We equip sow barns and build to order for single farms. Staff walk the aisles several times a day to check animals and air, and we want a pig farm inspection robot to take over those rounds.

1. Volume is 60 a year. Build cost is at most €14,000 each, and special tooling at most €20,000 in all.
2. We have a metalworking and assembly shop, and regular suppliers for castings, plastics, rubber, machining, printing, coatings and electronics.
3. It drives itself at 0.8 m/s or more without rails or floor marks, passes 600 mm gates and turns round in a 1,000 mm aisle.
4. Floors are slatted concrete with 25 mm slots, 20 mm sills and ramps of 1 in 10.
5. It travels under pipes at 1,650 mm. Beside the stalls there is 2,100 mm.
6. It takes colour and thermal pictures on both sides. Stall fronts are 1,000 mm high and 500 mm from the aisle's middle. It must see over them to the floor from 1,200 to 2,300 mm from that middle.
7. It measures ammonia, carbon dioxide, temperature and humidity, away from its own warm air.
8. It runs 12 hours per charge at a mean 95 W. Our dock charges a 25.6 V pack at 29.2 V, 10 A. The dock has an infrared beacon and two sprung contacts, 84 mm apart and 192 mm above the floor. They stand 40 mm proud, give 12 mm and press with 20 N each.
9. Protection is IP54, from −5 to 45 °C, in dust and ammonia.
10. It stops for people and obstacles, and on touch across its full leading width. It has a latching stop button. Nothing that comes down may press a trapped hand with more than 140 N.
11. Mass is under 100 kg. One person can push it aside when it is dead.
12. A farm hand reaches battery and fuses with hand tools within ten minutes.

# The design

**What the barn asks of the machine**

I size everything at the 100 kg limit, 981 N. The hardest drive case is turning on the spot, when the tyres scrub sideways. The hardest case for the tower is a push at its top. With half a track of 190 mm, 981 × 190 / 1,873 = 100 N already lifts the wheels when the head is up at 1,873 mm, and 127 N when it is down at 1,473 mm. I take these as the greatest steady pushes there. On uneven slats two diagonal wheels may carry everything, about 490 N each.

**Slots that swallow castors**

Two driven wheels with castors would turn with less torque, but a narrow castor can follow a 25 mm slot and jam. I choose four pneumatic wheels, 250 mm in diameter and 106 mm wide, four times the slot. Each side is chained together and the robot steers by speed difference. Four steered wheels would scrub less but add four more drives, which the cost aim rules out.

Scrubbing at a friction of 0.8 needs 981 × 0.8 × 190.5 / 380 × 0.125 = 49 N m per side. A 1.1 N m servo through a 40:1 reducer gives about 38 N m rated and 76 N m peak, so turns use the peak briefly. A 1 in 10 ramp with rolling drag needs about 9 N m per side, and a front wheel climbing a 20 mm sill 245 × 0.068 = 17 N m. At 75 rpm the robot does 0.98 m/s.

The reducer rides on its axle, and an arm 158.5 mm long takes the peak torque to rubber mounts as 480 N. Each axle has two 6204 bearings in a turned 6061 housing, with the wheel's middle only 19 mm outside the outer one's. The drive axle is weakest at its 17 mm end: 16 × 76,000 / (π × 17³) = 79 MPa in shear, or 158 MPa if the keyway doubles it. Heat-treated 420 stainless yields at about 290 MPa in shear, so it carries the peak, and it resists ammonia. Its fatigue under the added bending from chain and torque arm has to be worked out before release.

**Seeing over the rail, passing under the pipe**

To see the floor at 1,200 mm over the stall front, a lens 135 mm ahead of the tower's axis must be 1,520 mm high. The air sensors stand above it, so a fixed tower would reach about 1,760 mm and hit the pipes. The head therefore lifts by 400 mm. It also pans ±100°, so one pair of cameras serves both sides. They look 35° down.

A belt lift would be faster but drops without a brake. A Tr16x4 screw has a lead angle of 5.2° and holds by itself while its friction stays above 0.09. Greased bronze can fall below that, so a spring-applied brake sits on the screw's top end, as there is no room for one under the lift motor. Even without friction the head's 104 N would turn the screw with only 104 × 0.004 / (2 × π) = 0.07 N m, and the brake holds 0.25 N m. I keep the screw, because if that brake fails the thread's friction still takes much of the weight, while a belt would let the head drop. The moving mass is estimated at 10.6 kg, 104 N, and the neck wiper adds up to 14 N. The drive gives about 160 N.

Two 16 mm rods guide the carriage. The push is greatest with the head down, and loads the upper bushings with 127 × 889 / 73 / 2 = 770 N each. The mast is a 200 mm aluminium tube, wide enough for the pan motor beside the central cable way. That motor gives 0.65 × 4 × 0.92 = 2.4 N m through its belt. The drag of the head's two V-ring seals has to be measured.

**A hand under the head**

The lowered head stops 32 mm above the shoulder. If the screw pulled it down, it could crush a hand. So the carriage only rests on the nut. On an obstacle the nut sinks away, with 17 mm of float, and a switch stops the motor. The hand bears the weight and the shock of stopping it. At 50 mm/s, on a hand with a stiffness of 75 N/mm, the shock is 0.05 × √(75,000 × 10.6) = 45 N, which makes 149 N, over the 140 N allowed. The lift must therefore come down at 25 mm/s, for 104 + 22 = 126 N. That isn't set in the model yet.

**Stopping without falling over**

The centre of mass is estimated at 400 mm, or 450 mm with the head up, so wheels lift at 190.5 / 450 = 0.42 g. Normal stops ramp at 0.3 g. The motor brakes give 2 × 0.5 × 40 / 0.125 = 320 N, which is 0.37 g at 89 kg. Losses in the reducers help them, up to 320 × 44 / 38 = 371 N or 0.42 g. The wheels may then just lift with the head up, so weaker brakes or a softer way of applying them must be worked out.

A laser scanner and two tilted floor sensors slow the robot to 0.1 m/s. At that speed a 0.1 s reaction costs 10 mm, and the touch strips project 25 mm. A programmable safety relay watches the motor encoders and stop devices.

**Twelve hours and a dock**

The load is 95 × 12 = 1,140 Wh. A 25.6 V, 60 Ah lithium iron phosphate pack holds 1,536 Wh. One of 50 Ah would hold 1,280 Wh, but only 1,024 Wh once aged to 80%. The pack sits low between the wheels, and has a heater that warms it from the dock's current before it charges in frost. The rear touch strip must not meet the dock before the contacts do. The copper contacts stand 9 mm proud of the nose, so with the dock's springs fully pressed its face stays 40 − 12 + 9 − 25 = 12 mm clear of the strip.

**Shapes that sixty a year can pay for**

Injection moulds for covers this size would use up the tooling money. The fender, shoulder and base covers are ABS, thermoformed over simple raised tools. This asks for 3° of draft and round corners, and both base covers come off one tool. The noses and head halves have bosses and recesses that forming can't give, so they are printed in PA12.

The chassis is a folded 3 mm stainless tub with welded ends, because it sits nearest the slurry. Above it, laser-cut aluminium plates stand on slotted posts, and bent 1.5 mm sheet closes the tower. A welded tower frame would need a jig and straightening before it could carry guide rods.

**Keeping slurry out and cables whole**

Bolted seams squeeze 3 mm foam to 2 mm. Each lift draws in π × 0.1² × 0.4 m³ = 12.6 litres of air, which enters through a filter in the door. A drain empties the belly hatch.

No cable runs outside. An energy chain of 38 mm bend radius feeds the mast. It needs 200 + π × 38 = 319 mm, and is 330 mm long. The lines to the head pass through the hollow pan shaft. The air sensors sit under a cap on 42 mm posts, clear of the warm head.

**Building and opening it**

Axles are built on the bench and pushed into the tub from outside. The chains, hatch and deck follow, then the fender and the tower. The bushings are tightened with the carriage down and the rod bridges with it up, so the rods align themselves. The top screw bearing is pressed in before the lift motor hides the screw's foot. The screw's brake follows once the rods are aligned, as the carriage has to be wound up for that. Head and skins come last.

For service, four screws free the rear cover, which slides back and bares the main and branch fuses and the battery plug. For the pack, the rear waist comes off too: lifted over the deck, the pack's top stands above 405 mm, and the waist's lower edge is at 404 mm. Then the straps come off and the pack leaves rearward. The lift and charging fuses sit at the front, where the front waist and then the front cover must come off. The distribution board's fuses are behind the door. The chain shoes are reached from the hatch.

**Check against the brief**

1. Cost: not costed. Parts, labour and tools must be priced against €14,000 and €20,000 before release. Formed and printed covers, a shared tool, laser-cut plates and chained wheels serve it.
2. Shop: met. Every process is one that the shop or its suppliers have.
3. Driving: met by calculation. Speed is 0.98 m/s, or 0.8 m/s with the head up, width 500 mm for 600 mm gates, and turning circle 860 mm over the touch strips for a 1,000 mm aisle. Finding its own way is to be tested.
4. Floor: clearance is 46 mm over 20 mm sills, and climbing one takes 17 of the 38 N m rated. Grip on wet slats is to be tested.
5. Height: met, 1,473 mm travelling under 1,650 mm, and 1,873 mm raised under 2,100 mm.
6. View: met geometrically. The thermal camera, the lower one, sees the floor over the rail from 1,075 mm, and both fields reach past 2,300 mm. Picture quality is to be tested.
7. Air: all four values are measured. The influence of the robot's heat is to be tested.
8. Energy: a new, warm pack has 35% in hand. Aged to 80%, it holds 60 × 25.6 × 0.8 = 1,229 Wh, only 8% in hand. Twelve hours in frost or with an aged pack are to be tested, and an aged pack must be tested in frost too. If frost takes more than 7% from it, it misses the twelve hours, and needs earlier replacement or a larger size. Docking fits, and in frost the pack takes no charge until its heater has warmed it.
9. IP54, temperature, dust and ammonia: to be tested, ammonia above all on the copper contacts and the bronze nut.
10. Safety: stopping for people and obstacles is missed, as the scanner and floor sensors have no stated safety rating. Types rated for protecting people must replace them, at a price to be worked out. These are larger and must look out without the acrylic window, so the deck and the front cover have to be rearranged for them, and stopping has to be tested with them. Touch across the full leading width is met by length: both strips are 500 mm long, as wide as the robot. How well they feel at their very ends is to be tested. A front strip of 170 mm would make a compact nose but leave the tyres bare, with only the floor sensors to guard the wheel tracks below the scanner's plane, 300 mm up. They can miss what steps in from the side closer than about 0.27 m, and feet would be at risk. The robot also needs a risk assessment, which must settle how to keep people from toppling it by the raised head. The stop button latches. The hand load is missed at the present lift speed, with 149 N by estimate. It has to be tested once the lowering is slowed.
11. Mass: the pieces add up to an estimated 89 kg, under 100. Were it only 75 kg, the brakes and reducer losses would give 0.5 g, too much even with the head down, where the wheels lift at 0.48 g, so the robot must be weighed and the brake rule set. With the head up the safety relay caps the speed at 0.8 m/s: that can raise the centre of mass by 0.8² / 19.62 = 33 mm, and tipping on the level takes 39 mm. Ramps and sills are taken with the head down, and the lift's lower limit switch tells the relay so. A key releases the brakes for pushing, and the effort is to be tested. Since a push at the head can tip the robot, a grip of bent stainless strip sits low on each side of the tower. At its height of 584 mm it takes 89 × 9.81 × 190 / 584 = 284 N to lift the wheels.
12. Service: hand tools suffice. The ten minutes are to be tested, most of all for the pack and for the lift and charging fuses.

The model that follows doesn't have the rated scanner and floor sensors or the slower lowering yet. It can't be released without them.

design.py (build123d, millimetres) builds the pieces and their assembly, and ends with product, the parts list, where each made piece names the folder of its shop programs. Its other words: bodies: what moves as one, the first standing still; joins: how the copies of a body hold; joints: a tree, each at 0 in the pose drawn; stops: copies that meet at the end of a range; couples: gears, screws, belts and cables; rolls: how it runs on the floor; cables: drawn only; order: each copy with the way it comes from, and how far; show: about six seconds of the product at work; along: threaded on before the wire is fixed; yearly: how many are made in a year; spec: the ratings, loads, sizes and flows of such a product; drives: what moves each axis; unit: two parts of one bought reducer or screw. Part 1 of 5:

FILE: design.py
"""Pig barn inspection robot: a four-wheel skid-steer base, and a tower whose sensor head lifts and pans. It drives toward -y."""
import math
from collections import namedtuple
from functools import cache

from build123d import *


# ---------------------------------------------------------------- sizes of the outside
TYRE_D, TYRE_W, TRACK, TREAD_DEPTH, TREAD_BLOCKS = 250, 106, 380, 7, 24
CHAIN_PITCH, SPROCKET_TEETH, CHAIN_SPAN = 12.7, 16, 30  # ISO 606 08B-1
AXLE_Y, AXLE_Z = CHAIN_SPAN * CHAIN_PITCH / 2, TYRE_D / 2
WALL, HEAD_WALL, DRAFT = 3, 2.5, 3  # formed and printed covers
LEAN = math.tan(math.radians(DRAFT))
FENDER_W, FENDER_L, FENDER_Z, FENDER_LIP, FENDER_TOP, FENDER_FLAT, FENDER_R = 500, 650, 215, 228, 290, 496, 16
ARCH_R = 133
COVER_W, COVER_L, COVER_R, COVER_CREASE, COVER_TOP, COVER_TOP_W = 412, 540, 45, 338, 402, 388
COVER_OPENING = (356, 356, 20)
SLOT_L, SLOT_H, SCAN_Z = 296, 17, 300
NOSE_W, NOSE_CREASE, NOSE_TUCK = 256, 165, 20
LAMP_X, LAMP_Z, LAMP_W, LAMP_H = 118, 188, 18, 28
STRIP_L, STRIP_H, STRIP_REACH, STRIP_FOOT_L = FENDER_W, 18, 25, 170
WAIST_W, WAIST_R, WAIST_TOP, SKIN = 372, 28, 519, 1.5
SONAR_X, SONAR_Z, SONAR_W, SONAR_H = 122, 476, 26, 54
BODY_W, BODY_R, BODY_Z, BODY_TOP, PLATE = 380, 30, 525, 1043, 8
SEAM, GASKET_T, GASKET_W = 2, 3, 8  # each seam squeezes its foam by a third
SEAL_W, SEAL_H, SEAL_SQUEEZE, WAIST_SEAL_H = 5, 8, 1.25, 12  # foam that stands behind a skin
SHOULDER_CREASE, SHOULDER_TOP, SHOULDER_TOP_W, SHOULDER_TOP_L = 1068, 1130, 326, 260
MAST_D, MAST_WALL, MAST_TOP = 200, 2, 1184  # drawn tube, EN 754-7
HEAD_W, HEAD_H, HEAD_Z, HEAD_L, HEAD_FACE_R, HEAD_CORNER_R = 330, 204, 1264, 280, 150, 50
EAR_D, EAR_H = 184, 17
VISOR_L, VISOR_H, VISOR_Y, VISOR_BLEND, EYE_Z, PANE = 274, 90, -131, 4, 1265, 3
EYE_X, EYE_W, EYE_H, RING_D, PUPIL_D = 71, 63, 51, 35, 23
FILL_LAMPS, THERMAL_DROP = [(-113, 15), (113, 15)], 26
CAP_D, CAP_LIP_D, CAP_H, CAP_R, STILT_XY, STILT_D, STILT_H, CONDUIT_X, CONDUIT_D = 136, 146, 60, 18, 37, 8, 42, 17, 10

# ---------------------------------------------------------------- sizes of the inside
TUB_X, TUB_Y, TUB_Z, TUB_TOP, TUB_T, TUB_FLANGE_X, END_T = 130, 255, 64, 265, 3, 162, 1.5
FLOOR_Z = TUB_Z + TUB_T
DECK_W, DECK_T, SILL_L = 476, 5, 8
DECK_TOP = TUB_TOP + DECK_T
HATCH_W, HATCH_L, HATCH_Y, HATCH_LAP, HATCH_T, DRIVER_RISE = 196, 222, 100, 16, 2, 10
DRAIN_D, DRAIN_NUT_H, DRAIN_SLOT = 12, 8, 2.5
BATTERY_W, BATTERY_L, BATTERY_H, BATTERY_Y, BATTERY_Z = 245, 344, 135, 72, 175
PLUG_AT, PLUG_W, PLUG_L, PLUG_H, SOCKET_DEPTH = (88, 212), 30, 44, 24, 14
TRAY_L, TRAY_Y, TRAY_T, TRAY_DEPTH, TRAY_PLAY = 250, 25, 2, 28, 0.6
STRAP_X, STRAP_W, STRAP_T, PAD_T, PAD_SQUEEZE = 147, 30, 2, 4, 0.8
CUBE, REDUCER_X, REDUCER_REACH, DRIVE_RATIO, MOTOR_L = 76, 40, 108, 40, 136
ARM_T, ANCHOR_Y, MOUNT_HOLE, MOUNT_H, UNIT_FOOT = 10, -32, 18, 11.5, 4
ARM_Z = AXLE_Z - CUBE / 2 - ARM_T
MOUNT_GAP = ARM_Z - FLOOR_Z  # each rubber mount is squeezed to this
PITCH_R = CHAIN_PITCH / 2 / math.sin(math.pi / SPROCKET_TEETH)
LINK_H, ROLLER_D, ROLLER_L, PIN_D, PIN_L, TOOTH_W = 11.8, 8.51, 7.8, 4.45, 17, 7.2
SHOE_L, SHOE_H, SHOE_W, SHOE_R, SHOE_X, SHOE_Y, SHIM_T, SEAL_WASHER_T = 80, 15.5, 36, 110, 86, 4 * CHAIN_PITCH, 4, 1
SHOE_Z = FLOOR_Z + SHIM_T
# along an axle, outward from the tub's wall
SPIGOT_D, HOUSING_L, HOUSING_FLANGE, BEARING_AT, BEARING_W = 74, 50, 8, (2, 34), 14
SEAL_CAP_T, HUB_AT, HUB_FLANGE, HUB_L, DISC_T = 8, 62, 10, 26, 4
SPROCKET_AT, SPROCKET_L, NUT_AT, THREAD_END, DRIVE_END = -38, 28, -48, -50, -118
KEY_L, KEYS_AT, DRIVE_KEY_L, DRIVE_KEY_AT = 22, (-22, 74.5), 50, -85
CHAIN_X = TUB_X + SPROCKET_AT + TOOTH_W / 2
# tower
SECTION, BLOCK_L, BLOCK_W, PILLAR_L = 30, 30, 20, 12
BLOCK_H = FENDER_TOP - WALL - DECK_TOP
COVER_BLOCK_L, COVER_BLOCK_W, COVER_BLOCK_H, COVER_SCREW_RISE = 15, 16, 40, 32
LOWER_X, LOWER_Y = WAIST_W / 2 - SKIN - PILLAR_L - SECTION / 2, 75
UPPER_X, UPPER_Y = BODY_W / 2 - SKIN - SECTION / 2, 140
BASE_TOP, ROOF_Z = BODY_Z + PLATE, BODY_TOP - PLATE
BODY_H, WAIST_H = ROOF_Z - BASE_TOP, WAIST_TOP - COVER_TOP - SEAM
BODY_MID, WAIST_MID = BASE_TOP + BODY_H / 2, WAIST_TOP - WAIST_H / 2
BODY_SCREW_RISE, WAIST_SCREW_RISE, WAIST_SCREW_Y = 200, 28, LOWER_Y + SECTION / 2
SHELL_H = BODY_H - 2 * SEAM
DOOR_W, DOOR_H, DOOR_DROP, DOOR_LAP, SWITCH_RISE, SWITCH_HOLE = 304, 380, 36, 18, 200, 22.3
BREATHER_RISE, BREATHER_HOLE = 105, 92
PANEL_W, PANEL_H, PANEL_T = 370, 440, 2
GRIP_W, GRIP_T, GRIP_RISE = 30, 3, 42
# lift
STROKE, ROD_X, ROD_D, SCREW_Y, LEAD, BUSH_L, BUSH_FLANGE, SLEEVE_L, BUFFER_H = 400, 130, 16, -130, 4, 70, 6, 67, 16
BUSH_Z, TOP_BEARING_Z = BASE_TOP + BUFFER_H, ROOF_Z + 1
CARRIAGE_TOP, UPPER_BUSH_Z = BUSH_Z + (BUSH_L - BUSH_FLANGE) / 2, BUSH_Z + BUSH_FLANGE + SLEEVE_L
CARRIAGE_Z, SLEEVE_Z = CARRIAGE_TOP - PLATE, CARRIAGE_TOP + BUSH_FLANGE
BRIDGE_Z = UPPER_BUSH_Z + BUSH_L + STROKE + BUFFER_H
ROD_L = BRIDGE_Z - BASE_TOP
NUT_FLANGE, NUT_FLOAT, NUT_SWITCH_AT, NUT_SWITCH_L = 8, 17, (14, SCREW_Y + 14), 26
LANTERN_L, LANTERN_D, LANTERN_FLANGE, DISC_D, DISC_H, LIMIT_L = 70, 58, 8, 195, 15, 75
THRUST_W, THRUST_NUT_H, COUPLING_AT, LIMIT_GAP, WASHER_T = 8, 6, -57, 4, 3
LIMIT_AT, CARRIAGE_WAY = (-70, -125), (42, -108)
BRAKE_D, BRAKE_H, BRAKE_JOURNAL, BRAKE_STUB = 47, 32, 6, 28  # on the lead screw's top end
# the energy chain hangs in a U between the front left post and the carriage; its fixed end is above the bend at full lift
LOOP_R, LOOP_H, LOOP_W, LOOP_Z, LOOP_SPACER_L, TONGUE_T, TONGUE_L, CUFF_L = 38, 20, 24, 520, 10, 3, 62, 16
FIXED_X, FIXED_Z = UPPER_X - SECTION / 2 - LOOP_SPACER_L - TONGUE_T - LOOP_H / 2, LOOP_Z + STROKE / 2 + 10
MOVING_X = FIXED_X - 2 * LOOP_R
# pan
PAN_RANGE, STOP_ANGLE, STOP_R, NECK_TOP = 100, 110, 75, 1157
NECK_Z = NECK_TOP - DISC_H
PAN_BEARING_AT, PAN_BEARING_W, PAN_SPACER_H, PAN_HOUSING_TOP, RETAINER_T = (-10, 11), 15, 6, 28, 5  # from the neck plate's top
PAN_TOP, PAN_END, PULLEY_AT, PULLEY_L, BELT_AT, BELT_W, PAN_KEY_AT, PAN_KEY_L = 41, -47, -36, 20, -32, 9, -25, 14
BELT_PITCH, PULLEY_TEETH, PINION_TEETH, BELT_SPAN, STANDOFF_H = 3, 80, 20, 69, 25
FRAME_Z, FRAME_T, FRAME_W, FRAME_FRONT, FRAME_BACK, FRAME_TOP = NECK_TOP + PAN_TOP, 3, 300, -98, 85, 1312
BEAM, BEAM_X, BEAM_L, BEAM_END, TAPE_T, LEDGE = 20, 138, 60, 100, 1, 6
HEAD_TOP, FOOT_T, CONDUIT_Y, AIR_SENSOR_Y = HEAD_Z + HEAD_H / 2, 3, 18, -20
FOOT_Z = HEAD_TOP + SEAM
CAP_FLOOR_Z = FOOT_Z + FOOT_T + STILT_H
NECK_SEAL_Z, NECK_SEAL_H = 1170, 8
CAMERA_TILT, CAMERA_W, CAMERA_L, BARREL_D, BARREL_L, LENS_Y, HOLDER_W, HOLDER_H = 35, 21, 13, 14, 21, -135, 28, 74
BOARD_T, EYE_BOARD, CONTROL_BOARD, POWER_BOARD, STANDOFF_L, EYE_STANDOFF_L = 1.6, (78, 58), (100, 80), (130, 80), 8, 16

CLEARANCE = {3: 3.4, 4: 4.5, 5: 5.5, 6: 6.6, 8: 9}
PITCH = {3: 0.5, 4: 0.7, 5: 0.8, 6: 1, 8: 1.25, 12: 1}
CLINCH = {4: (5.4, 7.9, 2), 5: (6.4, 8.7, 2), 6: (8.7, 11, 4)}  # shank, body, height
INSERT_L = {4: 6, 5: 8}
BOTTOM = (Align.CENTER, Align.CENTER, Align.MIN)


# ---------------------------------------------------------------- hole patterns
def circle(d, count, start=0):
    return [(d / 2 * math.cos(a), d / 2 * math.sin(a)) for a in (math.radians(start + 360 * k / count) for k in range(count))]


def corners(x, y):
    return [(-x, -y), (x, -y), (x, y), (-x, y)]


def pair(x, y=0):
    return [(-x, y), (x, y)]


def lengthwise(spots):
    return [(y, x) for x, y in spots]


def about(centres, spots):
    return [(cx + x, cy + y) for cx, cy in centres for x, y in spots]


HOUSING_BOLTS, SEAL_CAP_BOLTS, WHEEL_BOLTS = circle(90, 4, 45), circle(56.5, 3), circle(64, 4, 45)
REDUCER_BOLTS, MOTOR_BOLTS, DRIVER_BOLTS = corners(28, 28), circle(70, 4, 45), corners(28, 50)
REDUCERS, DRIVERS = pair(REDUCER_X, -AXLE_Y)[::-1], pair(41, 27)[::-1]  # the drivers from the middle of the hatch
ANCHORS, DRAIN_AT = pair(REDUCER_X, ANCHOR_Y)[::-1], (0, -66)
HATCH_BOLTS = [(i * (HATCH_W - HATCH_LAP) / 2, k * (HATCH_L - HATCH_LAP) / 6) for i in (-1, 0, 1) for k in (-3, -1, 1, 3) if i or abs(k) == 3]
SHOE_BOLTS = pair(15, 28)  # along the shoe, and from its inner side
SHOE_SPOTS = [(side * (SHOE_X + x), SHOE_Y + y) for side in (1, -1) for y, x in SHOE_BOLTS]
TRAY_BOLTS = pair(85, -17)
TRAY_SPOTS = about([(TRAY_Y, BATTERY_Z)], TRAY_BOLTS)
STRAPS = [(0, 20), (0, 130)]
STRAP_BOLTS = about(STRAPS, pair(STRAP_X))
DECK_BOLTS = corners(STRAP_X, 236) + pair(STRAP_X, -135)
NOSE_BOLTS, STRIP_BOLTS, NOSE_CABLE_Z = pair(114, 86) + pair(114, 196), pair(60, -286), 166
CHARGE_Z, CONTACT_X, CONTACT_PITCH = 192, 42, 36
CONTACT_BOLTS, TERMINALS = pair(CONTACT_PITCH / 2), pair(CONTACT_X)
SCANNER_AT, IMU_AT, DECK_WAYS = (0, -215), (76, -222), [(0, -140), (-72, -220)]
CONTACTORS, (LIFT_FUSE_AT, MINUS_AT), (RESISTOR_AT, CHOPPER_AT) = pair(82, -135)[::-1], pair(82, -176), pair(170)
BRAKE_UNIT_AT, GUARD_AT, FUSE_AT, BRANCH_AT = corners(176, 196)  # these four, the resistor and the chopper lie lengthwise
UNIT_BOLTS, FLANGE_BOLTS, CONTACTOR_BOLTS = pair(20), pair(37), pair(27)
DECK_UNITS = (about([SCANNER_AT, LIFT_FUSE_AT, MINUS_AT], FLANGE_BOLTS) + about([IMU_AT], UNIT_BOLTS) + about(CONTACTORS, CONTACTOR_BOLTS)
              + about([BRAKE_UNIT_AT, GUARD_AT, FUSE_AT, BRANCH_AT], lengthwise(FLANGE_BOLTS)) + about([RESISTOR_AT, CHOPPER_AT], lengthwise(UNIT_BOLTS)))
FLOOR_SENSORS, SENSOR_BLOCK_BOLTS, FLOOR_SENSOR_BOLTS = pair(118, -238), lengthwise(pair(6)), pair(6, 3)
LOWER_POSTS, UPPER_POSTS = corners(LOWER_X, LOWER_Y), corners(UPPER_X, UPPER_Y)
POST_BOLTS = about(LOWER_POSTS, [(0, -SECTION / 2), (0, SECTION / 2)])
FENDER_BLOCKS = corners(219, 150)
COVER_BLOCKS = [spot for y in (-130, -30, 30, 130) for spot in pair(COVER_W / 2 - WALL - COVER_BLOCK_W / 2, y)]
SHOULDER_BLOCKS = corners(BODY_W / 2 - WALL - BLOCK_W / 2, 90)
RODS, LEAD_SCREW = pair(ROD_X), [(0, SCREW_Y)]
BUSH_BOLTS, LANTERN_BOLTS, BRIDGE_BOLTS, FOOT_BOLTS = circle(38, 4, 45), circle(46, 4, 45), lengthwise(pair(40)), circle(176, 4)
THRUST_BOLTS, NUT_BOLTS, FIXED_END_BOLTS, MOVING_END_BOLTS = circle(70, 4, 45), circle(38, 4), [(0, 32), (0, 52)], pair(6, CARRIAGE_Z + PLATE / 2 - LOOP_Z)
BRAKE_BOLTS = circle(40, 3, 90)
PAN_BOLTS, RETAINER_BOLTS, FRAME_BOLTS = circle(97, 4, 45), circle(77, 3, 90), circle(42, 4, 45)
NEMA_17, PAN_MOTOR_POSTS = corners(15.5, 15.5), pair(40, BELT_SPAN)
PAN_STOPS = pair(STOP_R * math.sin(math.radians(STOP_ANGLE)), -STOP_R * math.cos(math.radians(STOP_ANGLE)))
FACE_BOLTS, HOLDER_BOLTS = pair(141, HEAD_Z + 38), about([(0, EYE_Z)], corners(21, 29))
FRAME_WAYS = [(0, EYE_Z + 22), (0, EYE_Z + 22 - THERMAL_DROP), *pair(EYE_X, EYE_Z - 24), *about([(0, EYE_Z + 4)], FILL_LAMPS)]  # cameras, eyes, lamps
BEAM_BOLTS, EAR_BOLTS, SENSOR_FOOT_BOLTS = [(0, -20), (0, 5)], [(-50, -40), (-50, 40)], corners(82, 35)
STILTS, CONDUITS = corners(STILT_XY, STILT_XY), pair(CONDUIT_X, CONDUIT_Y)
SERVER_AT, CAMERA_BOLTS, EYE_BOLTS = (0, 60), pair(6, -BARREL_L - CAMERA_L / 2), pair(EYE_BOARD[0] / 2 - 4.5)
DOOR_BOLTS = [(i * (DOOR_W - DOOR_LAP) / 6, k * (DOOR_H - DOOR_LAP) / 4) for i in (-3, -1, 1, 3) for k in range(-2, 3) if abs(i) == 3 or abs(k) == 2]
START_X, KEY_X, ISOLATOR_X = 70, -70, -125  # beside the stop button, as seen from behind
SWITCH_ROW = [(x, SWITCH_RISE) for x in (0, START_X, KEY_X, ISOLATOR_X)]
# on the electronics panel, as seen through the door
PANEL_BOLTS = corners(UPPER_X, 190)
COMPUTER_AT, COMPUTER_BOLTS, CONTROL_AT, POWER_AT = (0, 75), corners(108, 45), (-80, -65), (65, -65)
RELAY_AT, SWITCH_AT, CONVERTER_AT = (-100, -165), (0, -165), (100, -165)
CONTROL_BOLTS, POWER_BOLTS = (corners(l / 2 - 5, w / 2 - 5) for l, w in (CONTROL_BOARD, POWER_BOARD))
POWER_BOLTS += [(0, y) for _, y in POWER_BOLTS[1:3]]
# sockets on the boards
CONTROL_PLUGS = {"supply": (30, 33), "upper limit": (0, 33), "computer": (-30, 33), "drivers": (-36, -33), "inertial unit": (-25, -33),
                 **{name: (-14 + 10 * k, -33) for k, name in enumerate(("lift motor", "left sonar", "right sonar", "spare", "front lamps",
                     "rear lamps"))}}
POWER_INLET = (-30, 33)
POWER_PLUGS = {"brake unit": (-46, -31), "controller": (-30, -31), "converter": (-14, -31), "head line": (14, -31), "pan motor": (30, -31)}
EYE_PLUG = (0, -24)  # on the back

# A row of like holes that go in from a plane: plain, or tapped to a depth; through the given depth, or blind with the drill's point.
Holes = namedtuple("Holes", "plane spots d depth thread blind ream sink", defaults=(0, False, False, 0))


def clear(plane, spots, m, depth, sink=0):
    return Holes(plane, spots, CLEARANCE[m], depth, sink=sink)


def tapped(plane, spots, m, depth, blind=True):
    return Holes(plane, spots, round(m - PITCH[m] + 0.01, 1), depth + 3 * PITCH[m] if blind else depth, (m, depth), blind)


def reamed(plane, spots, d, depth):
    return Holes(plane, spots, d, depth, ream=True)


def top(z):
    return Plane.XY.offset(z)


def under(z):
    return Plane((0, 0, z), (1, 0, 0), (0, 0, -1))


def radial(d, z, start=0):
    """Four planes that face out from a round of diameter d."""
    return [Plane((x, y, z), (0, 0, 1), (x, y, 0)) for x, y in circle(d, 4, start)]


# ---------------------------------------------------------------- features that many pieces share
def drill(*rows):
    for row in rows:
        r, point = row.d / 2, row.d / 2 / math.tan(math.radians(59)) * row.blind
        mouth = [(row.thread[0] / 2, 1), (row.thread[0] / 2, -row.thread[1])] if row.thread else [(r, 1)]
        if row.sink:
            mouth = [(row.sink / 2, 1), (row.sink / 2, 0), (r, r - row.sink / 2)]
        step = [(r, -row.thread[1])] if row.thread else []
        foot = [*step, (r, -row.depth)] if row.blind else [(mouth[-1][0], -row.depth - 0.01)]
        cutter = Solid.revolve(Face(Wire.make_polygon([(x, 0, z) for x, z in [(0, 1), *mouth, *foot, (0, foot[-1][1] - point)]])), 360, Axis.Z)
        add([row.plane.location * Pos(x, y) * cutter for x, y in row.spots], mode=Mode.SUBTRACT)


def rounds(spots, d, z0, z1, plane=Plane.XY, mode=Mode.ADD):
    with Locations(*[plane.location * Pos(x, y, z0) for x, y in spots]):
        Cylinder(d / 2, z1 - z0, align=BOTTOM, mode=mode)


def bores(spots, d, z0, z1, plane=Plane.XY):
    rounds(spots, d, z0, z1, plane, Mode.SUBTRACT)


def blocks(spots, l, w, z0, z1, plane=Plane.XY, mode=Mode.ADD):
    with Locations(*[plane.location * Pos(x, y, z0) for x, y in spots]):
        Box(l, w, z1 - z0, align=BOTTOM, mode=mode)


def punch(spots, d):
    with Locations(*spots):
        Circle(d / 2, mode=Mode.SUBTRACT)


ORIGIN = [(0, 0)]


def stepped(start, outside, inside=(), edge=0.5):
    """Half section (r, z) of a turned piece from its steps (diameter, z where it ends); each outer corner has a lead-in chamfer."""
    def stairs(steps):
        return [p for (d, z), z0 in zip(steps, [start, *(z for _, z in steps)]) for p in (Vector(d / 2, z0), Vector(d / 2, z))]
    points, section = stairs(outside) + stairs(inside or [(0, outside[-1][1])])[::-1], []
    for a, p, b in zip(points[-1:] + points, points, points[1:] + points[:1]):
        if p.X and (p - a).cross(b - p).Z > 0 and min((p - a).length, (b - p).length) > 2 * edge > 0:
            section += [p + (a - p).normalized() * edge, p + (b - p).normalized() * edge]
        else:
            section.append(p)
    return [(round(p.X, 4), round(p.Y, 4)) for p in section]


def outline(points, plane=Plane.XZ):
    with BuildSketch(plane) as sketch:
        with BuildLine():
            Polyline(*points, close=True)
        make_face()
    return sketch.sketch


def turned(section, *holes):
    with BuildPart() as piece:
        revolve(outline(section), Axis.Z)
        drill(*holes)
    return piece.part


def ring(outer, inner, height, edge=0.0):
    return turned(stepped(0, [(outer, height)], [(inner, height)], edge))


def folded(middle, t, r, plane):
    """Section of sheet of thickness t, bent along a middle line with inside radius r."""
    points = [Vector(p) for p in middle]
    ways = [(b - a).normalized() for a, b in zip(points, points[1:])]
    normals = [Vector(-w.Y, w.X) for w in ways]
    mitres = [normals[0], *((a + b) / (1 + a.dot(b)) for a, b in zip(normals, normals[1:])), normals[-1]]
    left, right = ([p + m * side * t / 2 for p, m in zip(points, mitres)] for side in (1, -1))
    with BuildSketch(plane) as sketch:
        Polygon(*right, *left[::-1], align=None)
        for k in range(1, len(points) - 1):
            inner, outer = (left[k], right[k]) if ways[k - 1].cross(ways[k]).Z > 0 else (right[k], left[k])
            fillet(sketch.vertices().sort_by_distance(inner)[0], r)
            fillet(sketch.vertices().sort_by_distance(outer)[0], r + t)
    return sketch.sketch


def hood(rows, blend, wall=0):
    """A closed body through rounded rectangles (z, width, length, radius) of a skirt, a crease and a top; with wall, the room inside it."""
    (z0, *low), (z1, *crease), (z2, *high) = rows
    sizes = []
    for a, b, c in zip(low[:2], crease[:2], high[:2]):
        skirt, slope = (b - a) / 2 / (z1 - z0), (c - b) / 2 / (z2 - z1)
        sizes.append((a / 2 - wall, b / 2 - wall * math.hypot(1, slope), skirt, slope))
    # the inner crease lies as far down as the flatter slope, at front and back, asks
    _, front, skirt, slope = sizes[1]
    drop = (crease[1] / 2 - wall - front) / (skirt - slope)
    reach = (blend - wall) * math.tan((math.atan(skirt) - math.atan(slope)) / 2)
    rim = (z0 - wall, *(2 * (a - skirt * wall) for a, _, skirt, _ in sizes), low[2] - wall)
    knee = (z1 - drop, *(2 * (a + skirt * (z1 - drop - z0)) for a, _, skirt, _ in sizes), crease[2] - wall)
    roof = (z2 - wall, *(2 * (b + slope * (z2 - wall - z1)) for _, b, _, slope in sizes), high[2] - wall)
    below, above = ([k + (e - k) * reach / math.hypot(end[0] - knee[0], (end[2] - knee[2]) / 2) for k, e in zip(knee, end)] for end in (rim, roof))
    middle = [(a + 2 * k + b) / 4 for a, k, b in zip(below, knee, above)]
    with BuildPart() as body:
        for band in ((rim, below), (below, middle, above), (above, roof)):
            for z, w, l, r in band:
                with BuildSketch(top(z)):
                    RectangleRounded(w, l, r)
            loft(ruled=len(band) == 2)
        fillet(body.faces().sort_by(Axis.Z)[-1].edges(), blend - wall)
    return body.part


# ================================================================ chassis
def make_tub():
    x, z0, z1 = TUB_X - TUB_T / 2, TUB_Z + TUB_T / 2, TUB_TOP - TUB_T / 2
    with BuildPart() as tub:
        extrude(folded([(-TUB_FLANGE_X, z1), (-x, z1), (-x, z0), (x, z0), (x, z1), (TUB_FLANGE_X, z1)], TUB_T, TUB_T, Plane.XZ), TUB_Y, both=True)
        with BuildSketch(Plane.YZ):
            with Locations(*pair(AXLE_Y, AXLE_Z)):
                Circle(SPIGOT_D / 2)
                with Locations(*HOUSING_BOLTS):
                    Circle(CLINCH[6][0] / 2)
            with Locations(*TRAY_SPOTS):
                Circle(CLEARANCE[5] / 2)
        extrude(amount=TUB_X, both=True, mode=Mode.SUBTRACT)
        with BuildSketch(top(TUB_Z)):
            with Locations((0, HATCH_Y)):
                RectangleRounded(HATCH_W - 2 * HATCH_LAP, HATCH_L - 2 * HATCH_LAP, 10)
                with Locations(*HATCH_BOLTS):
                    Circle(CLINCH[4][0] / 2)
        extrude(amount=TUB_T, mode=Mode.SUBTRACT)
        bores(ANCHORS, MOUNT_HOLE, TUB_Z, FLOOR_Z)
        bores(SHOE_SPOTS, CLEARANCE[8], TUB_Z, FLOOR_Z)
        bores(STRAP_BOLTS + DECK_BOLTS, CLINCH[6][0], TUB_TOP - TUB_T, TUB_TOP)
        bores(POST_BOLTS, 16, TUB_TOP - TUB_T, TUB_TOP)
    return tub.part


def make_end_plate():
    with BuildPart() as plate:
        with BuildSketch() as sketch:
            with Locations((0, FLOOR_Z)):
                Rectangle(2 * (TUB_X - TUB_T), TUB_TOP - SEAM - FLOOR_Z, align=(Align.CENTER, Align.MIN))
            fillet(sketch.vertices().group_by(Axis.Y)[0], TUB_T)
            with Locations((0, TUB_TOP - 2 * TUB_T)):  # two ears fill the corners behind the flanges' bends
                Rectangle(2 * (TUB_X + TUB_T), 2 * TUB_T - SEAM, align=(Align.CENTER, Align.MIN))
            punch(pair(TUB_X + TUB_T, TUB_TOP - 2 * TUB_T), 4 * TUB_T)
            punch(NOSE_BOLTS, CLEARANCE[5])
            punch([(0, NOSE_CABLE_Z)], 20.5)  # cable gland M20, EN 62444
        extrude(amount=END_T)
    return plate.part


def make_deck_gasket():
    """One frame on the end plates and on the bends of both flanges; the flanges are bedded in sealant as well."""
    with BuildPart() as gasket:
        with BuildSketch():
            RectangleRounded(2 * TUB_X - 2, 2 * TUB_Y + 6, 2)
            RectangleRounded(BATTERY_W + 4, 2 * TUB_Y - 10, 5, mode=Mode.SUBTRACT)
        extrude(amount=GASKET_T)
    return gasket.part


def lid_gasket(width, length, lap, bolts):
    """The clinch nuts stand in its holes, and the lid is screwed down on them."""
    with BuildPart() as gasket:
        with BuildSketch():
            RectangleRounded(width, length, 12)
            RectangleRounded(width - 2 * lap, length - 2 * lap, 10, mode=Mode.SUBTRACT)
            punch(bolts, 8)
        extrude(amount=GASKET_T)
    return gasket.part


def make_hatch():
    """Under the tub, at its lowest point: it carries the drain and, on spacers that lift them over the tub's floor, both drivers,
    whose leads let it down to the ground. It opens the way to the shoes."""
    with BuildPart() as hatch:
        with BuildSketch():
            RectangleRounded(HATCH_W, HATCH_L, 12)
            punch(HATCH_BOLTS, CLEARANCE[4])
            punch(about(DRIVERS, DRIVER_BOLTS), CLEARANCE[5])
            punch([DRAIN_AT], DRAIN_D + 0.3)
        extrude(amount=HATCH_T)
    return hatch.part


def make_drain_plug():
    """z = 0 is the hatch's underside. Its inlets begin level with the hatch's top, so no water stands."""
    with BuildPart() as plug:
        revolve(outline(stepped(-7, [(17, 0), (DRAIN_D, HATCH_T + DRAIN_NUT_H + 1)], [(0, -5), (6, HATCH_T + DRAIN_NUT_H + 1)])), Axis.Z)
        blocks(ORIGIN, 2 * DRAIN_D, 4, HATCH_T, HATCH_T + DRAIN_SLOT, mode=Mode.SUBTRACT)
        blocks(ORIGIN, 4, 2 * DRAIN_D, -5, -5 + DRAIN_SLOT, mode=Mode.SUBTRACT)  # outlets
    return plug.part


def make_drain_nut():
    """Its castellated face lies on the hatch, and lets the water through to the plug's inlets."""
    with BuildPart() as nut:
        add(hex_nut(DRAIN_D, 19, DRAIN_NUT_H))
        bores(ORIGIN, DRAIN_D + 2, 0, DRAIN_SLOT)
        with PolarLocations(0, 3, angular_range=180):
            Box(2 * DRAIN_D, 4, DRAIN_SLOT, align=BOTTOM, mode=Mode.SUBTRACT)
    return nut.part


def make_hatch_gasket():
    return lid_gasket(HATCH_W, HATCH_L, HATCH_LAP, HATCH_BOLTS)


def make_deck():
    with BuildPart() as deck:
        with BuildSketch():
            RectangleRounded(COVER_W, COVER_L, COVER_R)  # shuts the base covers from below
            with Locations((0, COVER_L / 2 + SILL_L)):  # the sill, over which the rear cover slides out
                RectangleRounded(COVER_W, 100, 10, align=(Align.CENTER, Align.MAX))
            with Locations(*[(0, y) for _, y in FENDER_BLOCKS[1:3]]):
                RectangleRounded(DECK_W, BLOCK_L + 10, 8)
            with Locations((0, BATTERY_Y)):
                RectangleRounded(BATTERY_W + 4, BATTERY_L + 4, 5, mode=Mode.SUBTRACT)
            punch(STRAP_BOLTS + DECK_BOLTS, CLEARANCE[6])
            punch(POST_BOLTS, CLEARANCE[8])
            punch(FENDER_BLOCKS + COVER_BLOCKS + about(FLOOR_SENSORS, SENSOR_BLOCK_BOLTS), CLEARANCE[5])
            punch(DECK_UNITS, CLINCH[5][0])
            punch(DECK_WAYS, 40)
        extrude(amount=DECK_T)
    return deck.part


def make_battery_tray():
    """It drops into the tub with play, which its flanges take up as the screws are tightened."""
    x, z = TUB_X - TUB_T - TRAY_PLAY - TRAY_T / 2, -TRAY_T / 2
    with BuildPart() as tray:
        extrude(folded([(-x, -TRAY_DEPTH), (-x, z), (x, z), (x, -TRAY_DEPTH)], TRAY_T, TRAY_T, Plane.XZ), TRAY_L / 2, both=True)
        bores(TRAY_BOLTS, CLINCH[5][0], -TUB_X, TUB_X, Plane.YZ)
        bores(corners(55, 58), 80, -TRAY_T, 0)
    return tray.part


STRAP_RISE = BATTERY_Z + BATTERY_H + PAD_T - PAD_SQUEEZE - DECK_TOP


def make_battery_strap():
    x, z0, z1, tip = BATTERY_W / 2 + 2 + STRAP_T / 2, STRAP_T / 2, STRAP_RISE + STRAP_T / 2, STRAP_X + 11
    with BuildPart() as strap:
        extrude(folded([(-tip, z0), (-x, z0), (-x, z1), (x, z1), (x, z0), (tip, z0)], STRAP_T, STRAP_T, Plane.XZ), STRAP_W / 2, both=True)
        bores(pair(STRAP_X), CLEARANCE[6], 0, STRAP_T)
    return strap.part


def make_battery_pad():
    with BuildPart() as pad:
        with BuildSketch():
            RectangleRounded(220, STRAP_W - 2, 3)
        extrude(amount=PAD_T)
    return pad.part


# ================================================================ axles and wheel drives
HOUSING_SECTION = stepped(-TUB_T, [(SPIGOT_D - 0.3, 0), (104, HOUSING_FLANGE), (66, HOUSING_L)], [(41, BEARING_AT[0]), (47, HOUSING_L)])  # seat for two 6204
O_RING_CORD, GROOVE_D, GROOVE_W, GROOVE_DEPTH = 2, 75, 2.7, 1.5  # in the flange's face, between spigot and screws; ISO 3601-2
HOUSING_HOLES = [clear(top(HOUSING_FLANGE), HOUSING_BOLTS, 6, HOUSING_FLANGE), tapped(top(HOUSING_L), SEAL_CAP_BOLTS, 4, 10)]
SEAL_CAP_SECTION = stepped(-1.8, [(46.9, 0), (66, SEAL_CAP_T)], [(30, 1), (37, SEAL_CAP_T)], 0.4)  # seat for a seal 25 x 37 x 7
SEAL_CAP_HOLES = [clear(top(SEAL_CAP_T), SEAL_CAP_BOLTS, 4, SEAL_CAP_T)]
HUB_SECTION = stepped(0, [(84, HUB_FLANGE), (39.9, HUB_L)], [(20, HUB_L)])
HUB_HOLES = [tapped(top(HUB_FLANGE), WHEEL_BOLTS, 8, HUB_FLANGE, blind=False)]
HUB_KEYWAY = (6, 12.8)  # DIN 6885
AXLE_END, COLLAR_AT = HUB_AT + HUB_L - 0.5, BEARING_AT[1] + BEARING_W
AXLE_STEPS, SEAT_FOOT = [(19.99, BEARING_AT[0]), (20.01, COLLAR_AT), (25, HUB_AT), (19.97, AXLE_END)], (19.99 / 2, BEARING_AT[0])  # bearing seats 20 k6, led in by a taper
REAR_AXLE_SECTION, DRIVE_AXLE_SECTION = ([(r, z - 2 * ((r, z) == SEAT_FOOT)) for r, z in stepped(start, steps)]
                                         for start, steps in ((THREAD_END, AXLE_STEPS), (DRIVE_END, [(16.97, THREAD_END), *AXLE_STEPS])))
AXLE_THREAD = (20, 1.5, THREAD_END, SPROCKET_AT + 2)
AXLE_HOLES = [tapped(top(AXLE_END), ORIGIN, 8, 16)]
REAR_KEYWAYS = [(z, KEY_L, 6, 6.5) for z in KEYS_AT]  # middle, length, width, floor above the axis; DIN 6885
DRIVE_KEYWAYS = REAR_KEYWAYS + [(DRIVE_KEY_AT, DRIVE_KEY_L, 5, 5.5)]
BEARING_SPACER_SECTION, SPROCKET_SPACER_SECTION = (stepped(0, [(27, h)], [(20.1, h)], 0.4)
    for h in (BEARING_AT[1] - BEARING_AT[0] - BEARING_W, BEARING_AT[0] - SPROCKET_AT - SPROCKET_L))
ARM_L = AXLE_Y + ANCHOR_Y
ARM_HOLES = [clear(top(ARM_T), REDUCER_BOLTS, 6, ARM_T), tapped(top(ARM_T), [(0, ARM_L)], 8, ARM_T, blind=False)]
SHOE_HOLES = [tapped(Plane.XZ, SHOE_BOLTS, 8, SHOE_H, blind=False)]


def make_axle_housing():
    with BuildPart() as housing:
        revolve(outline(HOUSING_SECTION), Axis.Z)
        with BuildSketch():
            Circle(GROOVE_D / 2 + GROOVE_W)
            punch(ORIGIN, GROOVE_D)
        extrude(amount=GROOVE_DEPTH, mode=Mode.SUBTRACT)
        drill(*HOUSING_HOLES)
    return housing.part


def make_housing_o_ring():
    """Stretched into its groove; the tub's wall squeezes it by a quarter."""
    with BuildPart() as seal:
        with Locations((0, 0, GROOVE_DEPTH - O_RING_CORD / 2)):
            Torus((GROOVE_D + O_RING_CORD) / 2 - 0.1, O_RING_CORD / 2)
    return seal.part


def make_seal_cap():
    return turned(SEAL_CAP_SECTION, *SEAL_CAP_HOLES)


def make_hub():
    width, reach = HUB_KEYWAY
    with BuildPart() as hub:
        revolve(outline(HUB_SECTION), Axis.Z)
        blocks([(reach / 2, 0)], reach, width, 0, HUB_L, mode=Mode.SUBTRACT)
        drill(*HUB_HOLES)
    return hub.part


def keyed_shaft(section, keyways, holes):
    with BuildPart() as shaft:
        revolve(outline(section), Axis.Z)
        for middle, length, width, floor in keyways:
            with BuildSketch(Plane((floor, 0, middle), (0, 0, 1), (1, 0, 0))):
                SlotOverall(length, width)
            extrude(amount=width, mode=Mode.SUBTRACT)
        drill(*holes)
    return shaft.part


def make_drive_axle():
    return keyed_shaft(DRIVE_AXLE_SECTION, DRIVE_KEYWAYS, AXLE_HOLES)


def make_rear_axle():
    return keyed_shaft(REAR_AXLE_SECTION, REAR_KEYWAYS, AXLE_HOLES)


def make_bearing_spacer():
    return turned(BEARING_SPACER_SECTION)


def make_sprocket_spacer():
    return turned(SPROCKET_SPACER_SECTION)


def make_torque_arm():
    """The reducer rides on its axle alone; this arm takes its torque to two rubber mounts in the tub's floor."""
    half = [(37, -37), (37, 37), (16, ARM_L + 16)]
    with BuildPart() as arm:
        with BuildSketch() as sketch:
            Polygon(*half, *[(-x, y) for x, y in half[::-1]], align=None)
            fillet(sketch.vertices(), 8)
            punch(ORIGIN, 50)
            with Locations((0, 80)):
                SlotOverall(70, 24, rotation=90, mode=Mode.SUBTRACT)
        extrude(amount=ARM_T)
        drill(*ARM_HOLES)
    return arm.part


def make_arm_mount():
    return turned(stepped(-TUB_T / 2, [(MOUNT_HOLE, 0), (30, MOUNT_H)], [(12, MOUNT_H)], 0))


def make_chain_shoe():
    """Under the chain's lower run, beside the hatch. Two screws from below, 6 clear of the chain's pins, draw it down on its shims."""
    with BuildPart() as shoe:
        with BuildSketch() as sketch:
            Rectangle(SHOE_L, SHOE_H + 1, align=(Align.CENTER, Align.MIN))
            with Locations((0, SHOE_H - SHOE_R)):
                Circle(SHOE_R, mode=Mode.INTERSECT)
            fillet(sketch.vertices().filter_by(lambda v: abs(v.X) > SHOE_L / 4), 3)
        extrude(amount=SHOE_W)
        drill(*SHOE_HOLES)
    return shoe.part


def make_shoe_shim():
    """As the chain wears, the shoe's screws are slackened and pushed up, and one more shim slides in from the hatch; nine more take up 9 of chain."""
    with BuildPart() as shim:
        with BuildSketch():
            with Locations((0, SHOE_W / 2)):
                RectangleRounded(SHOE_L, SHOE_W, 3)
            with Locations(*[(x, y + SHOE_W / 2) for x, y in SHOE_BOLTS]):
                SlotCenterToCenter(SHOE_W, CLEARANCE[8], rotation=90, mode=Mode.SUBTRACT)
        extrude(amount=SHIM_T)
    return shim.part


BEAD_D = 127  # a 5 inch rim


def make_tyre():
    half, r = TYRE_W / 2, TYRE_D / 2
    with BuildPart() as tyre:
        with BuildSketch(Plane.XZ):
            with BuildLine():
                crown = ThreePointArc((r - 9, -half + 21), (r, 0), (r - 9, half - 21))
                shoulder = TangentArc(crown @ 1, (r - 40, half - 0.5), tangent=crown % 1)
                wall = ThreePointArc(shoulder @ 1, (r - 47, half - 3.5), (72, half - 13))
                bead = Line(wall @ 1, (BEAD_D / 2, half - 13))
                mirror([shoulder, wall, bead], Plane.XZ)
                Line((BEAD_D / 2, half - 13), (BEAD_D / 2, 13 - half))
            make_face()
        revolve(axis=Axis.Z)
        for z in (-14, 14):
            add(Pos(0, 0, z - 3) * ring(TYRE_D + 2, TYRE_D - 2 * TREAD_DEPTH, 6), mode=Mode.SUBTRACT)
        gap = [(r + 1, 15), (r - TREAD_DEPTH - 2, 15), (r - 16, half - 23), (r - 29, half - 11), (r - 44, half + 2), (r + 1, half + 2)]
        middle = [(r + 1, -13), (r + 1, 13), (r - TREAD_DEPTH, 13), (r - TREAD_DEPTH, -13)]
        for section, step in ((gap, 0), ([(x, -z) for x, z in gap], 0), (middle, 0.5)):
            groove = extrude(outline(section), 5.5, both=True, mode=Mode.PRIVATE)
            with PolarLocations(0, TREAD_BLOCKS, 360 / TREAD_BLOCKS * step):
                add(groove, mode=Mode.SUBTRACT)
    return tyre.part


DISC_AT = TUB_X + HUB_AT + HUB_FLANGE - TRACK / 2


def make_rim():
    w, well = TYRE_W / 2 - 13, BEAD_D - 6
    with BuildPart() as rim:
        revolve(outline(stepped(-w - 3, [(142, -w), (BEAD_D, w), (142, w + 3)], [(well, DISC_AT), (40, DISC_AT + DISC_T), (well, w + 3)], 0)), Axis.Z)
        drill(clear(top(DISC_AT + DISC_T), WHEEL_BOLTS, 8, DISC_T), Holes(top(DISC_AT + DISC_T), circle(90, 4), 16, DISC_T))
        rounds([(0, w - 8)], 8, well / 2 - 20, well / 2 + 1, Plane.YZ)  # valve
    return rim.part


def make_sprocket():
    with BuildPart() as sprocket:
        with BuildSketch():
            Circle(34.7)
            with PolarLocations(PITCH_R, SPROCKET_TEETH):
                Circle(ROLLER_D / 2 + 0.1, mode=Mode.SUBTRACT)
                Polygon((-1.8, -3.95), (4, -6.6), (4, 6.6), (-1.8, 3.95), align=None, mode=Mode.SUBTRACT)
        extrude(amount=TOOTH_W)
        rounds(ORIGIN, 48, TOOTH_W, SPROCKET_L)
        bores(ORIGIN, 20.04, 0, SPROCKET_L)
        blocks([(HUB_KEYWAY[1] / 2, 0)], HUB_KEYWAY[1], HUB_KEYWAY[0], 0, SPROCKET_L, mode=Mode.SUBTRACT)
    return sprocket.part


def make_chain():
    wrap = [(AXLE_Y + x, y) for x, y in circle(2 * PITCH_R, SPROCKET_TEETH, -90)[:SPROCKET_TEETH // 2]]
    half = wrap + [(AXLE_Y - k * CHAIN_PITCH, PITCH_R) for k in range(CHAIN_SPAN)]
    pins = half + [(-x, -y) for x, y in half]
    with BuildPart() as chain:
        with BuildSketch() as plates:
            SlotCenterToCenter(2 * AXLE_Y, 2 * PITCH_R + 8)
            SlotCenterToCenter(2 * AXLE_Y, 2 * PITCH_R - 9, mode=Mode.SUBTRACT)
            with Locations(*pins):
                Circle(LINK_H / 2)
        extrude(amount=-3.2)
        extrude(Pos(0, 0, ROLLER_L) * plates.sketch, 3.2, dir=(0, 0, 1))
        rounds(pins, ROLLER_D, 0, ROLLER_L)
        rounds(pins, PIN_D, (ROLLER_L - PIN_L) / 2, (ROLLER_L + PIN_L) / 2)
    return chain.part


def make_reducer():
    """Along z its input, along x its hollow output; its foot faces -y."""
    with BuildPart() as case:
        Box(CUBE, CUBE, CUBE)
        chamfer(case.edges().filter_by(Axis.X), 3)
        rounds(ORIGIN, 66, CUBE / 2, REDUCER_REACH - 24)
        blocks(ORIGIN, 62, 62, REDUCER_REACH - 24, REDUCER_REACH)
        bores(ORIGIN, 30.2, -CUBE, CUBE, Plane.YZ)
        bores(ORIGIN, 60, -24.1, 24.1, Plane.YZ)
        bores(ORIGIN, 22.2, 0, REDUCER_REACH)
        bores(ORIGIN, 50.04, REDUCER_REACH - 4, REDUCER_REACH)
        bores(MOTOR_BOLTS, 5, REDUCER_REACH - 12, REDUCER_REACH)
        bores(REDUCER_BOLTS, 6, CUBE / 2 - 14, CUBE / 2, Plane.XZ)
    return case.part


def make_reducer_output():
    with BuildPart() as output:
        revolve(outline(stepped(-CUBE / 2 - 1, [(30, -24), (56, -11.5), (30, 14), (44, 24), (30, CUBE / 2 + 1)], [(17, CUBE / 2 + 1)])), Axis.Z)
        blocks([(5.4, 0)], 10.8, 5, -CUBE, CUBE, mode=Mode.SUBTRACT)
    return output.part


def make_reducer_input():
    return turned(stepped(15.3, [(22, REDUCER_REACH - 5)], [(0, REDUCER_REACH - 32), (14, REDUCER_REACH - 5)]))


def servo(size, length, pilot, bolts, m, shaft, flange):
    """A servo motor's case: flange face at z = 0, body below it, with scoops for its screws, an encoder cap and a plug."""
    with BuildPart() as case:
        with BuildSketch() as face:
            Rectangle(size, size)
            chamfer(face.vertices(), size / 30)
        extrude(amount=-length + 22)
        rounds(ORIGIN, size - 6, -length, -length + 22)
        rounds(ORIGIN, pilot, 0, 2.5)
        blocks([(x * 1.15, y * 1.15) for x, y in bolts], 2 * m + 6, 2 * m + 6, -length, -flange, mode=Mode.SUBTRACT)
        bores(bolts, CLEARANCE[m], -flange, 0)
        blocks([(0, size / 2 + 4)], 16, 8, -length + 26, -length + 50)
        bores(ORIGIN, shaft + 0.2, -length + 24, 3)
    return case.part


def make_drive_motor():
    return servo(60, MOTOR_L, 50, MOTOR_BOLTS, 5, 14, 8)


def motor_shaft(d, inside, outside):
    return turned(stepped(-inside, [(d, outside)]))


def flange(bolts, width):
    """The foot of a bought unit, which is screwed down from above."""
    blocks(ORIGIN, 2 * (max(bolts)[0] + 7), width, 0, UNIT_FOOT)
    bores(bolts, CLEARANCE[5], 0, UNIT_FOOT)
    bores(bolts, 12, UNIT_FOOT, 60)


def unit(l, w, h, bolts, ports=(), fins=0, feet=False):
    """A bought electric unit on z = 0: a flange or tapped feet, cooling fins on top, sockets (x, width) on its -y side."""
    with BuildPart() as case:
        with BuildSketch():
            RectangleRounded(l, w, 3)
        extrude(amount=h)
        if fins:
            blocks([((k - (fins - 1) / 2) * l / (fins + 1), 0) for k in range(fins)], l / (fins + 1) * 0.6, w, h - 8, h, mode=Mode.SUBTRACT)
        for x, width in ports:
            blocks([(x, -w / 2 - 3)], width, 6, 6, 18)
        if feet:
            bores(bolts, 5, 0, 9)
        else:
            flange(bolts, w - 6)
    return case.part


def make_motor_driver():
    with BuildPart() as driver:
        add(unit(76, 130, 36, DRIVER_BOLTS, fins=7, feet=True))
        blocks([(0, -55), (0, 55)], 60, 14, 26, 46)  # plug-in terminals
    return driver.part


def make_battery():
    with BuildPart() as pack:
        with BuildSketch():
            RectangleRounded(BATTERY_W, BATTERY_L, 8)
        extrude(amount=BATTERY_H)
        chamfer(pack.edges().group_by(Axis.Z)[-1], 3)
        handles = [(0, 0), (0, 120)]
        blocks(handles, 120, 64, BATTERY_H - 26, BATTERY_H, mode=Mode.SUBTRACT)
        blocks(handles, 120, 18, BATTERY_H - 6, BATTERY_H)
        blocks([(PLUG_AT[0], PLUG_AT[1] - BATTERY_Y)], PLUG_W - 6, PLUG_L - 6, BATTERY_H - SOCKET_DEPTH, BATTERY_H, mode=Mode.SUBTRACT)
    return pack.part


def make_battery_plug():
    with BuildPart() as plug:
        with BuildSketch():
            RectangleRounded(PLUG_W, PLUG_L, 4)
        extrude(amount=PLUG_H)
        blocks(ORIGIN, PLUG_W - 5.95, PLUG_L - 5.95, 1 - SOCKET_DEPTH, 0)
    return plug.part


def make_contactor():
    with BuildPart() as contactor:
        rounds(ORIGIN, 40, 0, 46)
        rounds(pair(11), 10, 46, 54)
        flange(CONTACTOR_BOLTS, 42)
    return contactor.part


def make_fuse_holder():
    with BuildPart() as holder:
        blocks(ORIGIN, 60, 30, 0, 18)
        blocks(ORIGIN, 28, 24, 18, 28)
        rounds(pair(22), 10, 18, 28)
        flange(FLANGE_BOLTS, 24)
    return holder.part

def make_laser_scanner():
    with BuildPart() as scanner:
        with BuildSketch():
            RectangleRounded(60, 60, 8)
        extrude(amount=20)
        rounds(ORIGIN, 54, 20, SCAN_Z - DECK_TOP + 16)
        fillet(scanner.edges().group_by(Axis.Z)[-1], 4)
        flange(FLANGE_BOLTS, 40)
    return scanner.part


# Two depth sensors look down through the ends of the scanner's window, over the fender: they see the floor across both wheel tracks
# from 0.3 m ahead of the touch strip
SENSOR_TILT, SENSOR_BLOCK_W, SENSOR_BLOCK_L, SENSOR_BLOCK_H, FLOOR_SENSOR_H = 20, 20, 25, 31, 18
SENSOR_SEAT = Plane(Pos(0, 0, SENSOR_BLOCK_H) * Rot(SENSOR_TILT, 0, 0))
SENSOR_BLOCK_HOLES = [tapped(under(0), SENSOR_BLOCK_BOLTS, 5, 13), tapped(SENSOR_SEAT, FLOOR_SENSOR_BOLTS, 3, 8)]


def make_floor_sensor_block():
    with BuildPart() as block:
        blocks(ORIGIN, SENSOR_BLOCK_W, SENSOR_BLOCK_L, 0, 2 * SENSOR_BLOCK_H)
        split(bisect_by=SENSOR_SEAT, keep=Keep.BOTTOM)
        drill(*SENSOR_BLOCK_HOLES)
    return block.part


def make_floor_sensor():
    """It looks toward -y."""
    with BuildPart() as sensor:
        with BuildSketch():
            with Locations((0, -4)):
                RectangleRounded(40, 24, 2)
            punch(FLOOR_SENSOR_BOLTS, CLEARANCE[3])
        extrude(amount=FLOOR_SENSOR_H)
        bores(pair(8, FLOOR_SENSOR_H / 2), 10, 15.5, 16, Plane.XZ)  # emitter and lens
    return sensor.part


def make_safety_relay():
    with BuildPart() as relay:
        add(unit(84, 56, 32, UNIT_BOLTS, [(-20, 32), (20, 32)]))
        blocks([(0, -31)], 76, 6, 20, 30)  # the second row of plug-in terminals
    return relay.part


# ================================================================ covers of the base
def fender_body(wall=0, bottom=FENDER_Z):
    low = FENDER_Z - 25
    with BuildPart() as body:
        with BuildSketch(Plane.YZ):
            y0, y1 = FENDER_L / 2 + 25 * LEAN, FENDER_L / 2 - (FENDER_LIP - FENDER_Z) * LEAN
            Polygon((y0, low), (y1, FENDER_LIP), (FENDER_FLAT / 2, FENDER_TOP), (-FENDER_FLAT / 2, FENDER_TOP), (-y1, FENDER_LIP), (-y0, low), align=None)
            offset(amount=-wall, kind=Kind.INTERSECTION)
        extrude(amount=FENDER_W, both=True)
        with BuildSketch(Plane.XZ):
            x0, x1 = FENDER_W / 2 + 25 * LEAN, FENDER_W / 2 - 100 * LEAN
            Polygon((-x0, low), (x0, low), (x1, FENDER_Z + 100), (-x1, FENDER_Z + 100), align=None)
            offset(amount=-wall, kind=Kind.INTERSECTION)
        extrude(amount=FENDER_L, both=True, mode=Mode.INTERSECT)
        fillet([e for e in body.edges() if e.center().Z > low + 10], FENDER_R - wall)
        split(bisect_by=top(bottom))
    return body.part


FENDER_OPENING = (COVER_W + 2, COVER_L + 2, COVER_R + 1)
SILL_AT, SILL_OPENING = (0, COVER_L / 2 + SILL_L - 48), (COVER_W + 2, 100, 11)  # at the rear it is cut square, to below the deck's top


def make_fender():
    with BuildPart() as fender:
        add(fender_body())
        add(fender_body(WALL, FENDER_Z - 10), mode=Mode.SUBTRACT)
        with BuildSketch(top(FENDER_TOP + 1)):
            RectangleRounded(*FENDER_OPENING)
            with Locations(SILL_AT):
                RectangleRounded(*SILL_OPENING)
        extrude(amount=-35, mode=Mode.SUBTRACT)
        bores(pair(AXLE_Y, AXLE_Z), 2 * ARCH_R, FENDER_W / 2 - 7, FENDER_W, Plane.YZ)  # wheel arches
        bores(pair(AXLE_Y, AXLE_Z), 2 * ARCH_R, -FENDER_W, 7 - FENDER_W / 2, Plane.YZ)
    return fender.part


def drafted(z0, z1, w, l, r):
    """The rows of a skirt that leans in by the draft."""
    lean = (z1 - z0) * LEAN
    return [(z0, w, l, r), (z1, w - 2 * lean, l - 2 * lean, r - lean)]


COVER_ROWS, COVER_BLEND = drafted(DECK_TOP, COVER_CREASE, COVER_W, COVER_L, COVER_R) + [(COVER_TOP, COVER_TOP_W, COVER_TOP_W, 32)], 8
COVER_SEATS = [Plane((math.copysign(COVER_W / 2 - COVER_SCREW_RISE * LEAN, x), y, DECK_TOP + COVER_SCREW_RISE), (0, 1, 0), (math.copysign(1, x), 0, LEAN))
               for x, y in COVER_BLOCKS]
COVER_HOLES = [clear(seat, ORIGIN, 5, WALL + 1) for seat in COVER_SEATS[:4]]


def base_cover(slot):
    """The half toward -y."""
    with BuildPart() as cover:
        add(hood(COVER_ROWS, COVER_BLEND))
        add(hood(COVER_ROWS, COVER_BLEND, WALL), mode=Mode.SUBTRACT)
        split(bisect_by=top(DECK_TOP + SEAM))
        with BuildSketch(top(COVER_TOP + 1)):
            RectangleRounded(*COVER_OPENING)
        extrude(amount=-6, mode=Mode.SUBTRACT)
        split(bisect_by=Plane.XZ.offset(SEAM / 2))
        drill(*COVER_HOLES)
        if slot:
            with BuildSketch(Plane.XZ.offset(COVER_L / 2)):
                with Locations((0, SCAN_Z)):
                    SlotOverall(SLOT_L, SLOT_H)
            extrude(amount=-8, mode=Mode.SUBTRACT)
    return cover.part


def make_front_cover():
    return base_cover(True)


def make_rear_cover():  # it slides out backward, and bares the fuses and the battery's plug
    return base_cover(False)


def standing_gasket(width, length, radius, spots, l, w):
    """Foam tape behind a skin of these inside sizes, which slides on over its round corners; it is laid round behind what the skin is screwed to."""
    size = width + 2 * SEAL_SQUEEZE, length + 2 * SEAL_SQUEEZE, radius + SEAL_SQUEEZE
    with BuildPart() as gasket:
        with BuildSketch():
            RectangleRounded(*size)
            offset(amount=-SEAL_W, mode=Mode.SUBTRACT)
            with Locations(*spots):
                Rectangle(l + 2 * SEAL_W, w + 2 * SEAL_W)
            RectangleRounded(*size, mode=Mode.INTERSECT)
            with Locations(*[(x + math.copysign(SEAL_W / 2, x), y) for x, y in spots]):
                Rectangle(l + SEAL_W, w, mode=Mode.SUBTRACT)
        extrude(amount=SEAL_H)
    return gasket.part


def make_cover_gasket():
    return standing_gasket(COVER_W - 2 * WALL, COVER_L - 2 * WALL, COVER_R - WALL, COVER_BLOCKS, COVER_BLOCK_W, COVER_BLOCK_L)


def make_cover_seam_gasket():
    middle = [(COVER_W / 2 - WALL - SEAL_H * LEAN, DECK_TOP + SEAL_H + 0.2), (COVER_ROWS[1][1] / 2 - WALL, COVER_CREASE), (COVER_TOP_W / 2 - WALL, COVER_TOP - WALL),
              (COVER_OPENING[0] / 2, COVER_TOP - WALL)]
    with BuildPart() as gasket:
        extrude(folded(middle, 2 * WALL, COVER_BLEND - 2 * WALL, Plane.XY), GASKET_T, dir=(0, 0, 1))
    return gasket.part


def make_scanner_window():
    with BuildPart() as window:
        with BuildSketch():
            RectangleRounded(SLOT_L + 16, SLOT_H + 16, 6)
        extrude(amount=PANE)
    return window.part


BLOCK_HOLES = [Holes(under(0), ORIGIN, 6, INSERT_L[5] + 2, blind=True)]
COVER_BLOCK_HOLES = [tapped(under(0), ORIGIN, 5, 14),
                     tapped(Plane((COVER_BLOCK_W / 2 + WALL - COVER_SCREW_RISE * LEAN, 0, COVER_SCREW_RISE), (0, 1, 0), (1, 0, LEAN)).offset(-WALL), ORIGIN, 5, 15,
                            blind=False)]


def leaning_block(w, l, h, holes):
    with BuildPart() as block:
        extrude(outline([(-w / 2, 0), (w / 2, 0), (w / 2 - h * LEAN, h), (-w / 2, h)]), l / 2, both=True)
        drill(*holes)
    return block.part


def make_glue_block():
    """Solvent-bonded into a formed cover by its top or its leaning side"""
    return leaning_block(BLOCK_W, BLOCK_L, BLOCK_H, BLOCK_HOLES)


def make_cover_block():
    """It stays on the deck; a base cover is screwed to its leaning side from outside, above the fender"""
    return leaning_block(COVER_BLOCK_W, COVER_BLOCK_L, COVER_BLOCK_H, COVER_BLOCK_HOLES)


def lamp_outline(play=0.0):
    with BuildSketch() as sketch:
        Polygon((LAMP_W / 3, -LAMP_H / 2), (LAMP_W / 3, LAMP_H / 2), (-LAMP_W * 2 / 3 - 2, 0), align=None)
        fillet(sketch.vertices(), 1)
        offset(amount=play)
    return sketch.sketch


LAMP_SEATS = [Plane.XZ.offset(FENDER_L / 2 - PANE).location * Pos(x, LAMP_Z) * Rot(0, 0, 180 * (x < 0)) for x in (-LAMP_X, LAMP_X)]
